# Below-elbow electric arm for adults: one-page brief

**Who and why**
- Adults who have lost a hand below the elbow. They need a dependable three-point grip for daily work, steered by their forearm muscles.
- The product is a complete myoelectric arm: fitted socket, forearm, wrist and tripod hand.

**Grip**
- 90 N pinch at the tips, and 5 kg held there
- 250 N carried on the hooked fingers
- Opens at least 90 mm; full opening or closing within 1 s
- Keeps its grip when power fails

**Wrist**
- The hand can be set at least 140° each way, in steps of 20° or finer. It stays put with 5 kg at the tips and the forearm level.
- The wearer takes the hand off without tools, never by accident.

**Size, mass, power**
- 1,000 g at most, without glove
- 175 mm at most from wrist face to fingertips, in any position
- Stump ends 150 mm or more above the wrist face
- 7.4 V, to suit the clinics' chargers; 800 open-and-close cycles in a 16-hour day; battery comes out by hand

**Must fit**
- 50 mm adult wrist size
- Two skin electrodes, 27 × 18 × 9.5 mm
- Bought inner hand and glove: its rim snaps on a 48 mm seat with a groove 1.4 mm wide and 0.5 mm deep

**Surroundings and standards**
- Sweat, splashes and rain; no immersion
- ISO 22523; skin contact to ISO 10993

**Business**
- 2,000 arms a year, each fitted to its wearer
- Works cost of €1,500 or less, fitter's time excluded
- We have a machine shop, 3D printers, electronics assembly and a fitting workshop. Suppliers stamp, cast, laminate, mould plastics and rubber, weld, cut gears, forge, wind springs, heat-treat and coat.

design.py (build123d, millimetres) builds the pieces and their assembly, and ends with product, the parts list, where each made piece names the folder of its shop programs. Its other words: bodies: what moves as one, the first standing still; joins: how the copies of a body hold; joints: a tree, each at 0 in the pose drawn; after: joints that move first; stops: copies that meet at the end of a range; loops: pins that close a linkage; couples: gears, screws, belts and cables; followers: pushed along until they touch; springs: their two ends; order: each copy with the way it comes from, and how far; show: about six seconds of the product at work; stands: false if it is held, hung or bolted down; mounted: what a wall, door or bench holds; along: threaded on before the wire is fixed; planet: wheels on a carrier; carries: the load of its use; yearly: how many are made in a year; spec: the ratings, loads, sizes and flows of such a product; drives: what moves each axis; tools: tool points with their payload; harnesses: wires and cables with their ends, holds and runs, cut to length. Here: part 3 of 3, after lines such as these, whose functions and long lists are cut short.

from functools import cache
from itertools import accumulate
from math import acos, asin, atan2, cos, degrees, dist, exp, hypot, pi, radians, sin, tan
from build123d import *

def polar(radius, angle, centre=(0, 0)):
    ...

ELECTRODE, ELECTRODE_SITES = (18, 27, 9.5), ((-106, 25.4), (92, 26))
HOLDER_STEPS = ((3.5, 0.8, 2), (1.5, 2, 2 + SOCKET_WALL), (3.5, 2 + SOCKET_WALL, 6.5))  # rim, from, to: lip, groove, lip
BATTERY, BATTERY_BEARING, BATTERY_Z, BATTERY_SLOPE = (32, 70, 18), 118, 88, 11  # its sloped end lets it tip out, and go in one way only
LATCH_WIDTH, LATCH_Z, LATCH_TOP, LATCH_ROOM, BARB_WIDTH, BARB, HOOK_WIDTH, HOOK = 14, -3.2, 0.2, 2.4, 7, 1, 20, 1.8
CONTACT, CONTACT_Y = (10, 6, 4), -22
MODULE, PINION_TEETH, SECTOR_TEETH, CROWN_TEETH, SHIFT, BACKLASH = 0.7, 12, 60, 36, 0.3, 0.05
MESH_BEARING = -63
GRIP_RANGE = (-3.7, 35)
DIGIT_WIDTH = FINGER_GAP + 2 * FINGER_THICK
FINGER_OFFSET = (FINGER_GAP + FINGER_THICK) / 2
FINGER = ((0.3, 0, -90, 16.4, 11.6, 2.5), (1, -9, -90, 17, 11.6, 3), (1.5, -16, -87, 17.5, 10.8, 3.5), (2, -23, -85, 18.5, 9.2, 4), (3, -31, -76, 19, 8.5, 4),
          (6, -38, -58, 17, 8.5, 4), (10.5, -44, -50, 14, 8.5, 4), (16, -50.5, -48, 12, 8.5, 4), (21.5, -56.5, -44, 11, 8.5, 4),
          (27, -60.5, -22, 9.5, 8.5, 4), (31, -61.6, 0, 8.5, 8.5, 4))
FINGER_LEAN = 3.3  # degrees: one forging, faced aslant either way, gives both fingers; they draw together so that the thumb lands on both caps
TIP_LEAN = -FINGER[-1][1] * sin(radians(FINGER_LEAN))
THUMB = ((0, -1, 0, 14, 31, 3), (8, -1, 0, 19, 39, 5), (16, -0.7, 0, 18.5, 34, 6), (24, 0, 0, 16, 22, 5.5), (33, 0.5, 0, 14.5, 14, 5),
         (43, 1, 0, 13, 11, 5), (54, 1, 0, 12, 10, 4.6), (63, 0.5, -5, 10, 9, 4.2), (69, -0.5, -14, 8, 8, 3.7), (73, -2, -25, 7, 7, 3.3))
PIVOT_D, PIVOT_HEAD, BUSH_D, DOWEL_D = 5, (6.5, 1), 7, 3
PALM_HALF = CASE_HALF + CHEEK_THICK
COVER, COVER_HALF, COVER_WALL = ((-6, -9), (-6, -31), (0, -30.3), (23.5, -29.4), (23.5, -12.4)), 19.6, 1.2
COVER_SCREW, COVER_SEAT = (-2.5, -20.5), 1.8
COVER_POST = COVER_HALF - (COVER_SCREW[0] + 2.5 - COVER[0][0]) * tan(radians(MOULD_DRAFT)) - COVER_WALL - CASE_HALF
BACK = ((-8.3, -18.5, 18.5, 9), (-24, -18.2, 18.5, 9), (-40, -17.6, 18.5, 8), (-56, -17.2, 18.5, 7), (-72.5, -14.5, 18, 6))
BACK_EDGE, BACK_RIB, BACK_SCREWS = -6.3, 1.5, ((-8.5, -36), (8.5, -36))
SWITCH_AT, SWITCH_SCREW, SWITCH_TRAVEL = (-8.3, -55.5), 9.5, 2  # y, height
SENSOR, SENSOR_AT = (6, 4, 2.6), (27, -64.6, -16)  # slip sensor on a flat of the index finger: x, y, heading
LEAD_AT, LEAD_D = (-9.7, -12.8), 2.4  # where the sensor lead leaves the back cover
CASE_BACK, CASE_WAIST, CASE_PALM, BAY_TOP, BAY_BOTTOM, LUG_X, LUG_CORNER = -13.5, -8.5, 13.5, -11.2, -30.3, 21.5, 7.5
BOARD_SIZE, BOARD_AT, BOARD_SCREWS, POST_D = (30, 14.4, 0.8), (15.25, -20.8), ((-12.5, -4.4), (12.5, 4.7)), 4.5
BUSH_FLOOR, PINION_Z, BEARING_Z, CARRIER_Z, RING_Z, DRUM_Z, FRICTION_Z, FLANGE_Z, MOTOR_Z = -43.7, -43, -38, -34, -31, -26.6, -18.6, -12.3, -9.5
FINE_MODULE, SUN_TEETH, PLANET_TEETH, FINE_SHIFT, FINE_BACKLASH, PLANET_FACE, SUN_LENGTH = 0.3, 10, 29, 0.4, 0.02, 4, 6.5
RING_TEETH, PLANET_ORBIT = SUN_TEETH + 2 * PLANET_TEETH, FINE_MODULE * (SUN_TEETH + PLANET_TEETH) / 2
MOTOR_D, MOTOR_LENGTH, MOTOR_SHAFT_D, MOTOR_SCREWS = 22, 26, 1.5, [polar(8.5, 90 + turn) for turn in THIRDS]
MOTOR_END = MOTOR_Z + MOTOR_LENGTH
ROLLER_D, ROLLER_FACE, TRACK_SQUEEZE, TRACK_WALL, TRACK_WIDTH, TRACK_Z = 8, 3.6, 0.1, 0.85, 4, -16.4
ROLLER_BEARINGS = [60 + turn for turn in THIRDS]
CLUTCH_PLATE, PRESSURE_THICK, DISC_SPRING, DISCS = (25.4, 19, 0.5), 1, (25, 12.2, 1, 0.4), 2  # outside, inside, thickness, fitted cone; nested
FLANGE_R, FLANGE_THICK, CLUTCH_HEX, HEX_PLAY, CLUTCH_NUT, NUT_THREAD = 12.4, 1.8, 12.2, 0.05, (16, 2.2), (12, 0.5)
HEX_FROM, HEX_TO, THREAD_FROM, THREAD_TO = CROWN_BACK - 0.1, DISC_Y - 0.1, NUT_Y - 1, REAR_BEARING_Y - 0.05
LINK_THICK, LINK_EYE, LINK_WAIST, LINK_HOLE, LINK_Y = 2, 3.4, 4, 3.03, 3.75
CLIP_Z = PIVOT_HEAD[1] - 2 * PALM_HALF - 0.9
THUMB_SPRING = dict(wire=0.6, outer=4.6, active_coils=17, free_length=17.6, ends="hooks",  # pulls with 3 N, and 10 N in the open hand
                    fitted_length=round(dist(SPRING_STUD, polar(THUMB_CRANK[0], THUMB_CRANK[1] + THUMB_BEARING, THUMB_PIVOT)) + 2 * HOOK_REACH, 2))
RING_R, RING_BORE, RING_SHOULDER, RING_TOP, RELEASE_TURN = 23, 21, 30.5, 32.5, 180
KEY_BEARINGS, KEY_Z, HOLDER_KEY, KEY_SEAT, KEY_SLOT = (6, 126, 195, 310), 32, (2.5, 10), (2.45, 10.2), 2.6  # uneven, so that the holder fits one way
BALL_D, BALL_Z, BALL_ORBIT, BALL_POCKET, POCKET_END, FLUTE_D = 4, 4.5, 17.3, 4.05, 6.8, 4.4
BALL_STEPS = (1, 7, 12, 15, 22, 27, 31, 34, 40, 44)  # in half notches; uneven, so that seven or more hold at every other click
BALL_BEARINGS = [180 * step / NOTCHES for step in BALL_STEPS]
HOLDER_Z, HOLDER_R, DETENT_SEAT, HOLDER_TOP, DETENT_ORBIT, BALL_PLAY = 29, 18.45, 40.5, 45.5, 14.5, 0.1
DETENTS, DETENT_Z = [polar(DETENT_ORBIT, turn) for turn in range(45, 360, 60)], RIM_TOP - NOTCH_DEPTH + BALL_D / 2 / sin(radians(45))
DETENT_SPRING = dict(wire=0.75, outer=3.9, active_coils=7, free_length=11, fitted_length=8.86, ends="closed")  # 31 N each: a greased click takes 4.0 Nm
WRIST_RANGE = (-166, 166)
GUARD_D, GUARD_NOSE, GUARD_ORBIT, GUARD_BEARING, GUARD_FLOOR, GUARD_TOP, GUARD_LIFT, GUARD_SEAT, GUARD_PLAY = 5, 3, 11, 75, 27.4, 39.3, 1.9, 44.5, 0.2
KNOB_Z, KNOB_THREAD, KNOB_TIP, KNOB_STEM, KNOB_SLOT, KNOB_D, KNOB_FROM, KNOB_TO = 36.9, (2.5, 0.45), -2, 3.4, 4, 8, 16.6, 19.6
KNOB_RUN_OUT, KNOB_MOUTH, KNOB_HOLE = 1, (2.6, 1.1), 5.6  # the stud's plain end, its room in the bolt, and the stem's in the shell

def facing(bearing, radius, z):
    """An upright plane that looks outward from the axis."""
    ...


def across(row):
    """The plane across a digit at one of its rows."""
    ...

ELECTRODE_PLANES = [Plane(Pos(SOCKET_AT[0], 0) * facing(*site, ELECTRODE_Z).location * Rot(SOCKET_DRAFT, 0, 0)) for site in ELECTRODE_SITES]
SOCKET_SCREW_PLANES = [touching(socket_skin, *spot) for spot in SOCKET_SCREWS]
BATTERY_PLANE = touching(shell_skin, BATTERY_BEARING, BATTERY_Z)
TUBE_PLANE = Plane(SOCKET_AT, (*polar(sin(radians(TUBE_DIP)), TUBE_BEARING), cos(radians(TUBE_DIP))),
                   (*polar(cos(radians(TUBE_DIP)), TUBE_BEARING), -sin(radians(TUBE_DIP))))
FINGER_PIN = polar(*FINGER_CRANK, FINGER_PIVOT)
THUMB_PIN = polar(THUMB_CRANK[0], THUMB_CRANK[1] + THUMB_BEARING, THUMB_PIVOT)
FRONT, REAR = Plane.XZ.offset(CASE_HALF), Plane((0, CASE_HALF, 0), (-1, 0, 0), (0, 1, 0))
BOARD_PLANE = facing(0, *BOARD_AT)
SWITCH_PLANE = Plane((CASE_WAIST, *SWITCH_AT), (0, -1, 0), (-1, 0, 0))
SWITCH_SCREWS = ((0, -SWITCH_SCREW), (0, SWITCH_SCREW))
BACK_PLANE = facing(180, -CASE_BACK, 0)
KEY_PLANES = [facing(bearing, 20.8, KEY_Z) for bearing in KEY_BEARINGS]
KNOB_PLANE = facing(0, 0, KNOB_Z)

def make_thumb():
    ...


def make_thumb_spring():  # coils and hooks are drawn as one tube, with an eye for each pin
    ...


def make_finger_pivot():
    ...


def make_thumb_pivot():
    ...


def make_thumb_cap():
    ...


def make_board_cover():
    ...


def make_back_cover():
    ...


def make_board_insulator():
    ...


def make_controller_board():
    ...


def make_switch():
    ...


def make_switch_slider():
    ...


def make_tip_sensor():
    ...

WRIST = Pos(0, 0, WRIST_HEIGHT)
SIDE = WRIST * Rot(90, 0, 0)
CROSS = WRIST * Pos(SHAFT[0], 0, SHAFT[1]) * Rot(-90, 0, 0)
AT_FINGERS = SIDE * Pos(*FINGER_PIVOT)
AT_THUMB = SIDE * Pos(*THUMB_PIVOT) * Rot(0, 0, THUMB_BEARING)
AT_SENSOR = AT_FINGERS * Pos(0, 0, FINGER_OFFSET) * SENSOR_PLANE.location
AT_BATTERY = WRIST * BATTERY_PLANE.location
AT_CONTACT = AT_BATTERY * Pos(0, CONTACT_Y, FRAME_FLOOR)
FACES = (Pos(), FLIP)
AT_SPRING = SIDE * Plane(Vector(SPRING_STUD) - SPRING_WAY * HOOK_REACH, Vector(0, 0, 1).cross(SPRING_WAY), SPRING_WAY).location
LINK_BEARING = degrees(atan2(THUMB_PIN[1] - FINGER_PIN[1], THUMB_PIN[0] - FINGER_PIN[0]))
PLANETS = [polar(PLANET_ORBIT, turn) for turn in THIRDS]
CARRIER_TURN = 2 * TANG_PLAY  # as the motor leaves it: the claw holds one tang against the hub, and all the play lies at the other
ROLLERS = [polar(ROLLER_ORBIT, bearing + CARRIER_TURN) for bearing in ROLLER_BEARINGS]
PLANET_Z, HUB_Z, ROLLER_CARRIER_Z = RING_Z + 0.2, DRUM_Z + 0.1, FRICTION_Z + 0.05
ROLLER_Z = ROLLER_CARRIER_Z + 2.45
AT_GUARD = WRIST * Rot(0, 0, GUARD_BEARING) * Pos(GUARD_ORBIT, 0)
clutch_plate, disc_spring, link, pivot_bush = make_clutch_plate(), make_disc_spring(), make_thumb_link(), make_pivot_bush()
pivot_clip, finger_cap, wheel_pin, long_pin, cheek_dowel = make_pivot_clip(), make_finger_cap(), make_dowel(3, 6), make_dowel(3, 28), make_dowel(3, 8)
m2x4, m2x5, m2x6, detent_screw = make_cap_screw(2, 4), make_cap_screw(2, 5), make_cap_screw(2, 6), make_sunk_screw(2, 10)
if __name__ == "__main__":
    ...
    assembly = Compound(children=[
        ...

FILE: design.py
        *[AT_FINGERS * Pos(0, 0, side * FINGER_OFFSET) * Rot(side * FINGER_LEAN, 0, 0) * across(FINGER[-1]).location * finger_cap for side in (1, -1)],  # Finger cap
        AT_SENSOR * make_tip_sensor(),  # Tip sensor-1
        AT_THUMB * make_thumb(),  # Thumb-1
        AT_THUMB * across(THUMB[-1]).location * make_thumb_cap(),  # Thumb cap-1
        SIDE * Pos(*THUMB_PIN, -14) * long_pin,  # Thumb pin-1
        *[SIDE * Pos(*FINGER_PIN, z) * Rot(0, 0, LINK_BEARING) * link for z in (LINK_Y, -LINK_Y - LINK_THICK)],  # Thumb link
        AT_SPRING * make_thumb_spring(),  # Thumb spring-1
        *[place * face * Pos(0, 0, DIGIT_WIDTH / 2) * pivot_bush for place in (AT_FINGERS, AT_THUMB) for face in FACES],  # Pivot bush
        AT_FINGERS * Pos(0, 0, PALM_HALF - PIVOT_HEAD[1]) * make_finger_pivot(),  # Finger pivot-1
        AT_THUMB * Pos(0, 0, PALM_HALF - PIVOT_HEAD[1]) * make_thumb_pivot(),  # Thumb pivot-1
        *[place * Pos(0, 0, PALM_HALF - PIVOT_HEAD[1] + CLIP_Z + 0.03) * pivot_clip for place in (AT_FINGERS, AT_THUMB)],  # Pivot clip
        WRIST * facing(0, CASE_PALM, BOARD_AT[1]).location * make_board_insulator(),  # Board insulator-1
        WRIST * BOARD_PLANE.location * make_controller_board(),  # Controller board-1
        *[WRIST * BOARD_PLANE.location * Pos(*spot, BOARD_SIZE[2]) * m2x5 for spot in BOARD_SCREWS],  # Board screw
        WRIST * SWITCH_PLANE.location * make_switch(),  # Switch-1
        WRIST * SWITCH_PLANE.location * make_switch_slider(),  # Switch slider-1
        *[WRIST * SWITCH_PLANE.location * Pos(*spot, 0.8) * m2x4 for spot in SWITCH_SCREWS],  # Switch screw
        WRIST * make_board_cover(),  # Board cover-1
        WRIST * REAR.location * Pos(-COVER_SCREW[0], COVER_SCREW[1], COVER_POST + COVER_WALL + 0.06) * m2x5,  # Cover screw-1
        WRIST * make_back_cover(),  # Back cover-1
        *[WRIST * BACK_PLANE.location * Pos(*spot, COVER_SEAT) * m2x5 for spot in BACK_SCREWS],  # Cover screw
    ])


# ---------------------------------------------------------------- product
def at(place, *point):
    return [round(v, 4) for v in (place * Pos(*point)).position]


def way(place, *direction):
    return [round(a - b, 4) for a, b in zip(at(place, *direction), at(place, 0, 0, 0))]


def copies(name, count):
    return [f"{name}-{k + 1}" for k in range(count)]


def made(material, finish, *names, **more):
    return {name: {"folder": name.lower().replace(" ", "_").replace("-", "_"), "material": material, "finish": finish, **more} for name in names}


def thread(male, d, pitch, start, end, spot=(0, 0), place=Pos()):
    return {"male": male, "d": d, "pitch": pitch, "from": at(place, *spot, start), "to": at(place, *spot, end)}


def put(names, direction=None, travel=40, **more):
    return {"put": [names] if isinstance(names, str) else names, **({"from": direction, "travel": travel} if direction else {}), **more}


def joint(name, kind, on, moves, point, axis, **more):
    return {"name": name, "type": kind, "on": on, "moves": moves, "at": point, "axis": axis, **more}


def round_wrist(radius, bearing, z):
    return at(WRIST, *polar(radius, bearing), z)


def lead_way(y, *spots):
    return [at(WRIST, x, y, z) for x, z in spots]


def electrode_lead(k, net, *points):
    """Down the socket's flat to the wrist board, with a loop that reaches 60 mm out of the wrist."""
    place = WRIST * ELECTRODE_PLANES[k - 1].location
    tape = place * Pos(0, -36, HOLDER_STEPS[1][2])
    return {"name": f"Electrode lead {k}", "after": f"Electrode-{k}",
            "ends": {"board": {"board": "Wrist board-1", "ref": f"J{k + 1}", "keyed": "each socket lies under its own electrode"},
                     "electrode": {"on": f"Electrode-{k}", "by": "lead", "at": at(place, 0, -ELECTRODE[1] / 2, 8), "out": DOWN, "row": way(place, 1, 0, 0), "pitch": 0.8}},
            "holds": {"tape": {"by": "tape", "on": "Inner socket-1", "at": at(tape, 0, 0, 1), "along": way(tape, 0, -1, 0), "after": "@socket"}},
            "runs": [{"via": ["electrode", 23, "tape", 218, *points, "board"], "cover": "bonded"}],
            "wires": [[name, f"board.{pin}", f"electrode.{pin}", f"AWG30 silicone {colour}", 0.002]
                      for pin, name, colour in zip(THREE, ("VE", "GND", net), ("red", "black", "white"))]}


UP, DOWN, NEAR, FAR, PALM, DORSAL = [0, 0, 1], [0, 0, -1], [0, -1, 0], [0, 1, 0], [1, 0, 0], [-1, 0, 0]
SKIN, BRONZE, THREE = "#d9a092 plastic", "#d2a46c anodised aluminium", (1, 2, 3)
MOTOR = "coreless brushed DC motor 22 x 26, 7.4 V 7 W, 11700 rpm, 6.0 mNm/A, 1.3 ohm, ground shaft of 60 HRC"
SWITCH = "miniature slide switch 12 V 0.3 A"
REAR_BALL_BEARING = "ball bearing 635-2Z, 5 x 19 x 6, C0 950 N"
BATTERY_OUT = list(BATTERY_PLANE.z_dir)
FRICTION_RATIO, PLANET_RATIO = 2 + 2 * ROLLER_D / MOTOR_SHAFT_D, 1 + RING_TEETH / SUN_TEETH
# Sprung balls: body, ball, spring, place, the spring's sizes.
CLICKS = [(f"detent {k}", f"Detent ball-{k}", f"Detent spring-{k}", spot, DETENT_SPRING) for k, spot in enumerate(DETENTS, 1)]
CLUTCH_STACK = ["Clutch plate-1", "Crown wheel-1", "Clutch plate-2", "Pressure plate-1", *copies("Disc spring", DISCS), "Clutch nut-1"]
HOLDER_KEYS = copies("Holder key", len(KEY_BEARINGS))
WRIST_BALLS = copies("Wrist ball", len(BALL_STEPS))
PINCH, FINGER_PAD = 90, at(AT_FINGERS, FINGER[-1][0] + 6, FINGER[-1][1], 0)

product = {
    "name": "Below-elbow myoelectric prosthetic arm with tripod hand",
    "yearly": 2000,  # hand, wrist and shell are series goods; the fitter draws each inner socket over its wearer's model, and warms and sets the wings
    "pieces": {
        **made("ABS", SKIN, "Forearm shell", "Battery frame"),
        **made("PETG", SKIN, "Inner socket"),
        **made("ABS", "#c6c7c9 plastic", "Board cover"),
        **made("ABS", "#86654f plastic", "Back cover"),
        **made("silicone", "#d8c2b0 rubber", "Electrode holder"),
        **made("rubber NBR", "#c4c4c6 rubber", "Finger cap", "Thumb cap"),
        **made("PVC", SKIN, "Pull-in tube"),
        **made("PET", "white plastic", "Board insulator"),
        **made("acetal (POM)", "black plastic", "Plug holder", "Detent cap"),
        **made("aluminium 6061-T6", "#5e3820 anodised aluminium", "Wrist ring"),
        **made("aluminium 7075-T6", "#a87c4e anodised aluminium", "Base plate"),
        **made("aluminium 7075-T6", BRONZE, "Front cheek", "Rear cheek", "Index finger", "Middle finger", "Thumb"),
        **made("aluminium A356", "#222528 paint", "Gear case"),
        **made("aluminium 7075-T6", "#6f6a60 anodised aluminium", "Hand coupling"),
        **made("aluminium 6061-T6", "aluminium", "Motor flange", "Ring spacer"),
        **made("stainless steel 420", "stainless steel", "Coupling insert", "Notch ring", "Ball race", "Finger pivot"),
        **made("stainless steel 420", "stainless steel", "Guard bolt",
               threads=[thread(False, *KNOB_THREAD, -GUARD_D / 2, GUARD_D / 2 - KNOB_MOUTH[1], place=KNOB_PLANE.location)]),
        **made("stainless steel 303", "stainless steel", "Release knob", threads=[thread(True, *KNOB_THREAD, KNOB_TIP, GUARD_D / 2 - KNOB_RUN_OUT)]),
        **made("stainless steel 420", "blackened steel", "Thumb pivot"),
        **made("nickel silver", "nickel", "Thumb link"),
        **made("stainless spring steel 301", "stainless steel", "Retaining ring", flexible=True),
        **made("spring steel", "steel", "Detent spring", "Guard spring", "Thumb spring"),
        **made("stainless steel 304", "stainless steel", "Ejector spring"),
        **made("spring steel", "steel", "Lock spring", flexible=True),
        **made("bearing steel 100Cr6", "steel", "Friction ring", "Roller", "Lock drum"),
        **made("alloy steel 42CrMo4", "steel", "Roller carrier", "Output carrier", "Lock hub", "Ring gear", "Sun gear", "Planet gear", "Pressure plate"),
        **made("alloy steel 42CrMo4", "steel", "Clutch hub", threads=[thread(True, *NUT_THREAD, THREAD_TO, THREAD_FROM)]),
        **made("alloy steel 42CrMo4", "steel", "Clutch nut", threads=[thread(False, *NUT_THREAD, 0, CLUTCH_NUT[1])]),
        **made("case-hardening steel 16MnCr5", "steel", "Crown pinion", "Crown wheel", "Cross shaft"),
        **made("case-hardening steel 16MnCr5", "blackened steel", "Sector gear"),
        **made("phosphor bronze", "bronze", "Clutch plate", "Nose bush", "Pivot bush"),
        **made("FR4", "green", "Controller board", "Wrist board"),
        "Motor": {"bought": MOTOR, "finish": "steel", "grams": 38, "threads": [thread(False, 2, 0.4, 0, 3, spot) for spot in MOTOR_SCREWS]},
        "Motor shaft": {"bought": MOTOR, "finish": "steel", "grams": 0.5},
        "Electrode": {"bought": "myoelectrode 27 x 18 x 9.5 with amplifier and gain adjuster, 4.8 to 8.4 V", "finish": "#4a2018 plastic", "grams": 5},
        "Battery": {"bought": "lithium-ion battery pack 7.4 V 900 mAh with protection and thermistor", "finish": "#d9a092 plastic", "grams": 65},
        "Battery contact": {"bought": "sprung battery connector, 2 poles 3 A", "finish": "black plastic", "grams": 1},
        "Coaxial plug": {"bought": "coaxial rotary plug, 4 contacts 3 A", "finish": "gold", "grams": 3},
        "Coaxial socket": {"bought": "coaxial rotary socket, 4 contacts 3 A", "finish": "black plastic", "grams": 3},
        "Switch": {"bought": SWITCH, "finish": "steel", "grams": 1.5},
        "Switch slider": {"bought": SWITCH, "finish": "#4c4030 plastic", "grams": 0.2},
        "Tip sensor": {"bought": "potted piezo slip sensor 6 x 4", "finish": "#9a948a plastic", "grams": 0.2},
        "Rear bearing inner": {"bought": REAR_BALL_BEARING, "material": "bearing steel 100Cr6", "finish": "steel", "grams": 3},
        "Rear bearing outer": {"bought": REAR_BALL_BEARING, "material": "bearing steel 100Cr6", "finish": "steel", "grams": 5.5},
        "Needle bearing": {"bought": "drawn cup needle roller bearing HK0608, 6 x 10 x 8, C0 1650 N", "material": "bearing steel 100Cr6",
                           "finish": "steel", "grams": 2.1},
        "Disc spring": {"bought": "disc spring DIN 2093 25 x 12.2 x 1, 1.8 high", "material": "spring steel", "finish": "blackened steel", "grams": 2.9},
        "Wave washer": {"bought": "wave spring washer for a 24 mm bore, 0.25 thick, 1.5 high, 50 N at 0.8", "material": "spring steel",
                        "finish": "blackened steel", "grams": 0.35},
        **{name: {"bought": f"hardened dowel pin ISO 8734 {size}", "material": "bearing steel 100Cr6", "finish": "steel", "grams": grams}
           for size, grams, names in (("3 x 28", 1.5, ("Finger pin", "Thumb pin")), ("3 x 6", 0.33, ("Roller pin", "Planet pin")),
                                      ("3 x 35", 1.9, ("Spring stud",)), ("5 x 12", 1.8, ("Stop pin",))) for name in names},
        "Cheek screw": {"bought": "ISO4762 M2.5x8", "finish": "#b5824a zinc steel"},
        "Finger screw": {"bought": "ISO4762 M3x25", "finish": "#b5824a zinc steel"},
        **{name: {"bought": part} for name, part in {
            "Bearing inner": "BEARING 695", "Bearing outer": "BEARING 695", "Wrist ball": "BALL 4", "Detent ball": "BALL 4",
            "Pivot clip": "DIN6799 3.2", "Socket insert": "INSERT M4x3", "Socket screw": "ISO7380 M4x6", "Detent screw": "ISO10642 M2x10",
            "Wrist board screw": "ISO4762 M2x6", "Board screw": "ISO4762 M2x5", "Cover screw": "ISO4762 M2x5", "Switch screw": "ISO4762 M2x4",
            "Motor screw": "ISO10642 M2x5", "Coupling screw": "ISO10642 M2.5x6", "Base screw": "ISO10642 M3x8",
            "Holder key": "ISO2338 2.5x10", "Stack key": "ISO2338 2.5x20", "Cheek dowel": "ISO2338 3x8"}.items()},
    },
    "bodies": {
        "forearm": ["Forearm shell-1"],
        # The wrist balls roll in their pockets, and the notch ring is turned by its dogs; they count with the palm
        "palm": ["Gear case-1", "Hand coupling-1", "Notch ring-1", "Coaxial socket-1", "Wave washer-1", *WRIST_BALLS, "Ball race-1",
                 "Base plate-1", *copies("Coupling screw", 3), *copies("Base screw", 4), "Stack key-1", "Motor-1", "Motor flange-1", *copies("Motor screw", 3),
                 "Friction ring-1", "Ring spacer-1", "Lock drum-1", "Ring gear-1", "Nose bush-1", "Bearing outer-1", "Needle bearing-1",
                 "Rear bearing outer-1", "Front cheek-1", "Rear cheek-1",
                 *copies("Cheek screw", 4), *copies("Cheek dowel", 3), "Spring stud-1", "Thumb spring-1", "Finger pivot-1", "Thumb pivot-1",
                 *copies("Pivot clip", 2), "Controller board-1", *copies("Board screw", 2), "Switch-1", *copies("Switch screw", 2),
                 "Board insulator-1", "Board cover-1", "Back cover-1", *copies("Cover screw", 3)],
        "fingers": ["Sector gear-1", "Index finger-1", "Middle finger-1", *copies("Finger pin", 2), "Finger screw-1", *copies("Finger cap", 2),
                    "Tip sensor-1", "Stop pin-1", "Pivot bush-1", "Pivot bush-2"],
        "thumb": ["Thumb-1", "Thumb cap-1", "Thumb pin-1", "Pivot bush-3", "Pivot bush-4"],
        **{f"link {k}": [f"Thumb link-{k}"] for k in (1, 2)},
        # The crown wheel slips on its hub over 4.5 Nm; both count as one body
        "cross shaft": ["Cross shaft-1", "Clutch hub-1", *CLUTCH_STACK, "Rear bearing inner-1"],
        "output": ["Crown pinion-1", "Output carrier-1", *copies("Planet pin", 3), "Bearing inner-1"],
        # Carrier, wrap spring and hub turn through their play on each other as the spring grips or lets go; they count as one body
        "backlock": ["Lock hub-1", "Sun gear-1", "Lock spring-1", "Roller carrier-1", *copies("Roller pin", 3)],
        **{f"planet {k}": [f"Planet gear-{k}"] for k in THREE},
        **{f"roller {k}": [f"Roller-{k}"] for k in THREE},
        "rotor": ["Motor shaft-1"],
        **{body: [ball] for body, ball, *_ in CLICKS},
        "guard": ["Guard bolt-1", "Release knob-1"],
        "slider": ["Switch slider-1"],
    },
    # The clutch nut, the release knob and all screws that go into metal get threadlocker. The rollers run in traction grease;
    # gears, link pins, and the wrist's balls, bolt, notches and lip get a waterproof grease.
    "joins": [
        ["Wrist ring-1", "Forearm shell-1", "glue"], ["Battery contact-1", "Battery frame-1", "glue"], ["Ejector spring-1", "Battery frame-1", "glue"],
        ["Battery-1", "Battery frame-1", "snap"], ["Retaining ring-1", "Wrist ring-1", "snap"], ["Coaxial plug-1", "Wrist board-1", "solder"],
        ["Finger cap-1", "Index finger-1", "glue"], ["Finger cap-2", "Middle finger-1", "glue"], ["Thumb cap-1", "Thumb-1", "glue"],
        ["Tip sensor-1", "Index finger-1", "glue"], ["Battery frame-1", "Forearm shell-1", "glue"], ["Pull-in tube-1", "Forearm shell-1", "glue"],
        ["Board insulator-1", "Gear case-1", "glue"], ["Pivot clip-1", "Finger pivot-1", "snap"], ["Pivot clip-2", "Thumb pivot-1", "snap"],
        *([f"Electrode holder-{k}", "Inner socket-1", "snap"] for k in (1, 2)),
        *([a, b, "press"] for a, b in (  # the socket's knurled inserts are melted in
            *((f"Electrode-{k}", f"Electrode holder-{k}") for k in (1, 2)), *((f"Socket insert-{k}", "Inner socket-1") for k in THREE),
            *((key, "Plug holder-1") for key in HOLDER_KEYS),
            ("Sun gear-1", "Lock hub-1"), ("Clutch hub-1", "Cross shaft-1"), ("Stop pin-1", "Sector gear-1"), ("Nose bush-1", "Gear case-1"),
            *((f"Roller pin-{k}", "Roller carrier-1") for k in THREE), *((f"Planet pin-{k}", "Output carrier-1") for k in THREE),
            ("Bearing inner-1", "Crown pinion-1"), ("Bearing outer-1", "Gear case-1"),
            ("Rear bearing inner-1", "Cross shaft-1"), ("Needle bearing-1", "Gear case-1"),
            *((f"Cheek dowel-{k}", "Gear case-1") for k in THREE), ("Spring stud-1", "Gear case-1"), ("Thumb pin-1", "Thumb-1"),
            *((f"Finger pin-{k}", finger) for k in (1, 2) for finger in ("Index finger-1", "Middle finger-1")),
            ("Pivot bush-1", "Index finger-1"), ("Pivot bush-2", "Middle finger-1"), ("Pivot bush-3", "Thumb-1"), ("Pivot bush-4", "Thumb-1"))),
    ],
    "joints": [
        joint("wrist", "hinge", "forearm", "palm", at(WRIST, 0, 0, BALL_Z), UP, range=WRIST_RANGE, holds_by=["Detent ball-1", "Notch ring-1"]),
        joint("grip", "hinge", "palm", "fingers", at(AT_FINGERS, 0, 0), FAR, range=GRIP_RANGE, holds_by=["Lock spring-1", "Lock drum-1"]),
        joint("thumb", "hinge", "palm", "thumb", at(AT_THUMB, 0, 0), NEAR),
        *(joint(f"link {k}", "hinge", "fingers", f"link {k}", at(SIDE, *FINGER_PIN, z), FAR) for k, z in ((1, LINK_Y + 1), (2, -LINK_Y - 1))),
        joint("cross shaft", "hinge", "palm", "cross shaft", at(CROSS, 0, 0), FAR),
        joint("output", "hinge", "palm", "output", at(WRIST, 0, 0, BEARING_Z), UP),
        joint("backlock", "hinge", "palm", "backlock", at(WRIST, 0, 0, HUB_Z), UP),
        *(joint(f"planet {k}", "hinge", "output", f"planet {k}", at(WRIST, *spot, PLANET_Z + 2), UP) for k, spot in zip(THREE, PLANETS)),
        *(joint(f"roller {k}", "hinge", "backlock", f"roller {k}", at(WRIST, *spot, ROLLER_Z + 2), UP) for k, spot in zip(THREE, ROLLERS)),
        joint("rotor", "hinge", "palm", "rotor", at(WRIST, 0, 0, MOTOR_Z), UP),
        *(joint(body, "slide", "forearm", body, at(WRIST, *spot, DETENT_Z), UP, range=[0, 1.1]) for body, _, _, spot, _ in CLICKS),
        joint("guard", "slide", "forearm", "guard", at(AT_GUARD, 0, 0, KNOB_Z), UP, range=[0, GUARD_LIFT]),
        joint("switch", "slide", "palm", "slider", at(WRIST * SWITCH_PLANE.location, 0, 0, 4), UP, range=[0, SWITCH_TRAVEL],
              holds_by=["Switch-1", "Switch slider-1"]),
    ],
    "stops": [
        {"joint": "grip", "at": GRIP_RANGE[0], "between": ["Finger cap-1", "Thumb cap-1"]},
        {"joint": "grip", "at": GRIP_RANGE[1], "between": ["Stop pin-1", "Gear case-1"]},
        *({"joint": "wrist", "at": end, "between": ["Guard bolt-1", "Notch ring-1"]} for end in WRIST_RANGE),
        {"joint": "guard", "at": 0, "between": ["Guard bolt-1", "Notch ring-1"]},
        {"joint": "guard", "at": GUARD_LIFT, "between": ["Release knob-1", "Forearm shell-1"]},
        *({"joint": "switch", "at": end, "between": ["Switch slider-1", "Switch-1"]} for end in (0, SWITCH_TRAVEL)),
    ],
    "loops": [{"between": [f"link {k}", "thumb"], "at": at(SIDE, *THUMB_PIN, z), "axis": FAR} for k, z in ((1, LINK_Y + 1), (2, -LINK_Y - 1))],
    "couples": [  # listed from the fingers back to the motor, which alone can drive them
        {"follows": "cross shaft", "drive": "grip", "ratio": -SECTOR_TEETH / PINION_TEETH, "between": ["Cross shaft-1", "Sector gear-1"]},
        {"follows": "output", "drive": "cross shaft", "ratio": -CROWN_TEETH / PINION_TEETH, "between": ["Crown pinion-1", "Crown wheel-1"]},
        *({"follows": f"planet {k}", "drive": "output", "ratio": -RING_TEETH / PLANET_TEETH, "between": [f"Planet gear-{k}", "Ring gear-1"],
           "planet": True} for k in THREE),
        {"follows": "backlock", "drive": "output", "ratio": PLANET_RATIO, "between": ["Sun gear-1", "Planet gear-1"], "planet": True},
        *({"follows": f"roller {k}", "drive": "backlock", "ratio": -2 - MOTOR_SHAFT_D / ROLLER_D, "between": [f"Roller-{k}", "Friction ring-1"],
           "friction": True, "planet": True} for k in THREE),
        {"follows": "rotor", "drive": "backlock", "ratio": FRICTION_RATIO, "between": ["Motor shaft-1", "Roller-1"], "friction": True, "planet": True},
    ],
    "followers": [{"joint": body, "between": [ball, "Notch ring-1"], "toward": -1} for body, ball, *_ in CLICKS],
    "springs": [
        *({"copy": spring, "from": [body, at(WRIST, *spot, DETENT_SEAT - sizes["fitted_length"])], "to": ["forearm", at(WRIST, *spot, DETENT_SEAT)]}
          for body, _, spring, spot, sizes in CLICKS),
        {"copy": "Guard spring-1", "from": ["guard", at(AT_GUARD, 0, 0, GUARD_TOP)], "to": ["forearm", at(AT_GUARD, 0, 0, GUARD_SEAT)]},
        {"copy": "Thumb spring-1", "from": ["palm", at(AT_SPRING, 0, 0, 0)], "to": ["thumb", at(AT_SPRING, 0, 0, THUMB_SPRING["fitted_length"])]},
    ],

    # 1482:1 at 68%: 15.6 mNm at the controller's limit of 2.6 A gives 15.7 Nm, a pinch of 90 to 100 N; 6.6 mNm without end gives 6.7 Nm.
    # The brake is the wrap spring, which locks by itself and has no coil to feed
    "drives": [{"joint": "grip", "by": ["Motor-1", "Motor shaft-1"], "rated": 6.7, "peak": 15.7, "speed": 44, "brake": True}],
    "tools": [{"on": "Finger cap-1", "at": FINGER_PAD, "payload_kg": 5}],
    # CELL 7.4 V, 2.6 A peak: pack, battery contact, Battery lead, wrist board J1; behind the 1.1 A fuse it is VBAT.
    # VE 6.3 V, 2 mA: limited to 15 mA and filtered on the wrist board for the electrodes (J2, J3), whose leads bring OPEN and CLOSE back.
    # VBAT, GND, OPEN and CLOSE cross the wrist in the coaxial plug, and reach the controller's J1 by the Hand harness.
    # VM 7.4 V, 1.1 A, 2.6 A for 0.3 s of a grip: VBAT behind Q1, which the slide switch (J2) turns off; the bridge Q2 to Q5 feeds the motor by J1.
    # +3V3, 10 mA: U2, from VBAT, for the processor, which sleeps while VM is off, and the amplifier of the slip sensor (J2).
    "harnesses": [
        {"name": "Hand", "after": "Coaxial socket-1",
         "ends": {"controller": {"board": "Controller board-1", "ref": "J1", "fitted_in_place": True, "after": "Board screw-1"},
                  "motor": {"on": "Motor-1", "by": "lead", "at": at(WRIST, 7, 0, MOTOR_END + 1), "out": PALM, "row": FAR, "pitch": 1.2},
                  "socket": {"on": "Coaxial socket-1", "by": "solder", "at": round_wrist(2.4, -50, MOTOR_END + 1.9), "out": [*polar(1, -50), 0],
                             "row": [*polar(1, 40), 0], "pitch": 1}},
         "holds": {f"{name} tape": {"by": "tape", "on": "Motor-1", "at": round_wrist(12.15, bearing, -1), "along": UP} for name, bearing in (("motor", 18), ("socket", -5))},
         "runs": [["controller", 17.5, at(WRIST, 16, 4, -11), "motor tape", 22, at(WRIST, 11.9, 1, 14), "motor"],
                  ["controller", 18, at(WRIST, 16, 0, -11), "socket tape", 28, round_wrist(12.3, -42, 14), "socket"]],
         "wires": [["MB", "controller.1", "motor.1", "AWG26 PTFE orange", 1.1], ["MA", "controller.2", "motor.2", "AWG26 PTFE blue", 1.1],
                   ["VBAT", "controller.3", "socket.1", "AWG26 PTFE red", 1.1], ["GND", "controller.4", "socket.2", "AWG26 PTFE black", 1.1],
                   ["OPEN", "controller.5", "socket.3", "AWG30 silicone white", 0.001], ["CLOSE", "controller.6", "socket.4", "AWG30 silicone yellow", 0.001]]},
        {"name": "Switch and sensor", "after": "Switch screw-1",
         "ends": {"controller": {"board": "Controller board-1", "ref": "J2"},
                  "switch": {"on": "Switch-1", "by": "solder", "at": at(WRIST * SWITCH_PLANE.location, 4.2, 1.5, 2.4), "out": UP, "row": PALM, "pitch": 1.2},
                  "sensor": {"on": "Tip sensor-1", "by": "lead", "at": at(AT_SENSOR, -SENSOR[0] / 2, 0, 1.4), "out": way(AT_SENSOR, -1, 0, 0),
                             "row": FAR, "pitch": 0.8}},
         "holds": {"outlet": {"by": "Back cover-1", "at": at(WRIST, *LEAD_AT, BACK[-1][0] + 1), "along": DOWN, "after": "Back cover-1"}},
         "runs": [["controller", 65, *lead_way(-16.1, (12, -17), (-4, -18), (-9.5, -26), (-10, -42)), "switch"],
                  ["controller", 80, *lead_way(-16.1, (12, -19.5), (-3, -21), (-7.5, -28), (-8, -52)), "outlet"],
                  {"via": ["outlet", 93.5, *lead_way(-11, (-7.5, -86), (-5, -98), (-1, -112)), *lead_way(-8, (5, -125), (13, -135), (22, -140.5)), "sensor"],
                   "cover": "dark grey sleeve"}],
         "wires": [["ON", "controller.1", "switch.1", "AWG30 silicone green", 0.001], ["GND", "controller.2", "switch.2", "AWG30 silicone black", 0.001],
                   ["SLIP", "controller.3", "sensor.1", "AWG32 silicone grey", 0.001], ["GND", "controller.4", "sensor.2", "AWG32 silicone black", 0.001]]},
        electrode_lead(1, "OPEN", *(at(WRIST, *point) for point in ((-10, -24, 122), (16, -18, 108), (-22, -18, 94), (14, -16, 80), (-14, -15, 68)))),
        electrode_lead(2, "CLOSE", *(at(WRIST, *point) for point in ((-2, 9, 119), (-24, -4, 112), (6, -8, 100), (-20, -6, 88), (14, -2, 74)))),
        {"name": "Battery lead", "after": "@battery frame",
         "ends": {"board": {"board": "Wrist board-1", "ref": "J1"},
                  "contact": {"on": "Battery contact-1", "by": "lead", "at": at(AT_CONTACT, 0, CONTACT[1] / 2, -3.3), "out": way(AT_CONTACT, 0, 1, 0),
                              "row": way(AT_CONTACT, 1, 0, 0), "pitch": 2}},
         "runs": [{"via": ["board", 150, *(at(WRIST, *point) for point in ((4, -10, 64), (20, -4, 84), (14, -10, 114), (-4, -12, 104), (-6, 2, 86))), "contact"], "cover": "twisted"}],
         "wires": [["CELL", "board.1", "contact.1", "AWG26 silicone red", 1.1], ["GND", "board.2", "contact.2", "AWG26 silicone black", 1.1]]},
    ],
    "order": [
        put("Gear case-1"), put("Nose bush-1", UP), put("Crown pinion-1", UP, 45), put(["Bearing inner-1", "Bearing outer-1"], UP),
        {"group": "output", "steps": [put("Output carrier-1"), put(copies("Planet pin", 3), UP, 10)]},
        put("@output", UP), put("Wave washer-1", UP), put("Stack key-1", UP), put("Ring gear-1", UP), put(copies("Planet gear", 3), UP),
        {"group": "lock hub", "steps": [put("Lock hub-1"), put("Sun gear-1", DOWN, 10)]},
        put("Lock drum-1", UP), put("@lock hub", UP), put("Lock spring-1", UP),
        {"group": "carrier", "steps": [put("Roller carrier-1"), put(copies("Roller pin", 3), UP, 10)]},
        {"group": "motor", "steps": [  # the ring is sprung over the rollers in a three-jaw fixture, so nothing pushes along the motor's shaft
            put(["Motor-1", "Motor shaft-1"]), put("Motor flange-1", DOWN, 15), put(copies("Motor screw", 3), DOWN, 15),
            *(put(f"Roller-{k}", way(WRIST, *polar(1, bearing + CARRIER_TURN)), 15) for k, bearing in zip(THREE, ROLLER_BEARINGS)),
            put("Friction ring-1", DOWN, 15), put("@carrier", DOWN, 15)]},
        put("Ring spacer-1", UP), put("@motor", UP), put("Base plate-1", UP), put(copies("Base screw", 4), UP),
        # Grease keeps the balls in the race's groove while the coupling is lowered over them.
        put("Coaxial socket-1", UP), put("Ball race-1", UP), *(put(name, [*polar(1, bearing), 0], 15) for name, bearing in zip(WRIST_BALLS, BALL_BEARINGS)),
        put("Hand coupling-1", UP, 45), put(copies("Coupling screw", 3), DOWN, 80), put("Needle bearing-1", FAR),
        {"group": "clutch", "steps": [put("Clutch hub-1"), *(put(name, FAR, 20) for name in CLUTCH_STACK)]},  # run in, then set with a torque gauge
        {"group": "cross shaft", "steps": [put("Cross shaft-1"), put("@clutch", FAR, 20), put(["Rear bearing inner-1", "Rear bearing outer-1"], FAR, 20)]},
        put("@cross shaft", FAR), put(["Cheek dowel-1", "Cheek dowel-3"], NEAR, 15), put(["Cheek dowel-2", "Spring stud-1"], FAR),
        put("Rear cheek-1", FAR, 15), put(["Cheek screw-3", "Cheek screw-4"], FAR, 15),
        {"group": "sector", "steps": [put("Sector gear-1"), put("Stop pin-1", NEAR, 15)]},
        {"group": "digits", "steps": [
            put("Middle finger-1"), put("Pivot bush-2", FAR, 10), put(copies("Finger pin", 2), NEAR), put("Thumb link-2", NEAR),
            put("@sector", NEAR), put("Thumb link-1", NEAR), put("Index finger-1", NEAR), put("Pivot bush-1", NEAR, 10),
            put("Finger screw-1", NEAR), put("Thumb-1", PALM), put("Thumb pin-1", NEAR), put("Pivot bush-3", NEAR, 10), put("Pivot bush-4", FAR, 10)]},
        put("@digits", path=[way(SIDE, *polar(1.5, MESH_BEARING)), way(SIDE, *polar(60, -25))]),
        put("Front cheek-1", NEAR, 15), put(["Cheek screw-1", "Cheek screw-2"], NEAR, 15),
        put(["Finger pivot-1", "Thumb pivot-1"], NEAR, 45),
        put("Pivot clip-1", way(AT_FINGERS, -1, 0), 25), put("Pivot clip-2", way(AT_THUMB, -1, 0), 12), put("Thumb spring-1", PALM),
        put(copies("Finger cap", 2), PALM, 12), put("Thumb cap-1", way(AT_THUMB * across(THUMB[-1]).location, 0, 0, 1), 30),
        put("Tip sensor-1", way(AT_SENSOR, 0, 0, 1), 10),
        put("Board insulator-1", PALM), put("Controller board-1", PALM), put(copies("Board screw", 2), PALM),
        put(["Switch-1", "Switch slider-1"], DORSAL), put(copies("Switch screw", 2), DORSAL),
        put("Back cover-1", DORSAL), put(["Cover screw-2", "Cover screw-3"], DORSAL), put("Board cover-1", PALM), put("Cover screw-1", FAR),
        {"group": "plug", "steps": [  # the plug's pins are soldered last, once the board is screwed down
            put("Coupling insert-1"), put("Notch ring-1", UP), put("Plug holder-1", UP),
            *(put(key, list(plane.z_dir), 12) for key, plane in zip(HOLDER_KEYS, KEY_PLANES)),
            put(["Guard bolt-1", *(ball for _, ball, *_ in CLICKS)], UP), put(["Guard spring-1", *(spring for _, _, spring, *_ in CLICKS)], UP),
            put("Coaxial plug-1", UP), put("Detent cap-1", UP),
            put(copies("Detent screw", 3), UP), put("Wrist board-1", UP), put(copies("Wrist board screw", 3), UP)]},
        {"group": "socket", "steps": [
            put("Inner socket-1"), *(put(f"Socket insert-{k}", list(plane.z_dir), 10) for k, plane in enumerate(SOCKET_SCREW_PLANES, 1)),
            *(put(f"Electrode holder-{k}", list(plane.z_dir), 20) for k, plane in enumerate(ELECTRODE_PLANES, 1))]},
        {"group": "battery frame", "steps": [put("Battery frame-1"), put("Battery contact-1", list(-BATTERY_PLANE.z_dir), 10), put("Ejector spring-1", BATTERY_OUT)]},
        {"group": "shell", "steps": [put("Forearm shell-1"), put("Wrist ring-1", DOWN)]},  # a gauge in the knob's hole clocks the ring while it cures
        {"group": "forearm", "steps": [
            # Until the socket has passed the wings, the electrodes hang inside it by their leads; then a finger pushes them home.
            put("@socket"), put("@shell", DOWN, 140), *(put(f"Electrode-{k}", list(-plane.z_dir), 20) for k, plane in enumerate(ELECTRODE_PLANES, 1)),
            *(put(f"Socket screw-{k}", list(plane.z_dir), 15) for k, plane in enumerate(SOCKET_SCREW_PLANES, 1)),
            put("Pull-in tube-1", list(TUBE_PLANE.z_dir), 60),
            put("@battery frame", BATTERY_OUT), put("@plug", DOWN, 80), put("Retaining ring-1", DOWN, 10),
            put("Release knob-1", way(AT_GUARD, 1, 0, 0), 25),
            put("Battery-1", turn={"at": at(AT_BATTERY, 0, HOOK - BATTERY[1] / 2, LATCH_Z), "axis": way(AT_BATTERY, 1, 0, 0), "angle": 20},
                path=[way(AT_BATTERY, 0, *polar(3, 20)), way(AT_BATTERY, 0, 0, 30)])]},
        # The guard bolt rests on the notch ring's rib until the hand is turned, and then drops into its groove by itself.
        put("@forearm", UP, 45, turn={"at": at(WRIST, 0, 0, 0), "axis": UP, "angle": RELEASE_TURN}),
    ],
    "show": [{"move": {"grip": GRIP_RANGE[1]}, "seconds": 1.2}, {"move": {"wrist": -90}, "seconds": 1.2}, {"move": {"grip": GRIP_RANGE[0]}, "seconds": 1.2},
             {"move": {"wrist": 80}, "seconds": 1.4}, {"move": {"grip": 25, "wrist": 0}, "seconds": 1}, {"move": {"grip": 0}, "seconds": 0.8}],
    "carries": [{"on": ["Index finger-1", "Middle finger-1"], "newtons": 250}],
    "stands": False,
    "mounted": ["Inner socket-1"],  # hangs on the wearer's stump
    "spec": {"grams": 825, "volts": 7.4, "size": [None, None, 405],
             "loads": [{"on": "Thumb-1", "newtons": PINCH, "way": way(AT_THUMB, 0, 1, 0), "at": at(AT_THUMB, *THUMB[-1][:2])},
                       {"on": "Index finger-1", "newtons": PINCH, "way": way(AT_THUMB, 0, -1, 0), "at": at(AT_FINGERS, *FINGER[-1][:2], FINGER_OFFSET - TIP_LEAN)}]},
}
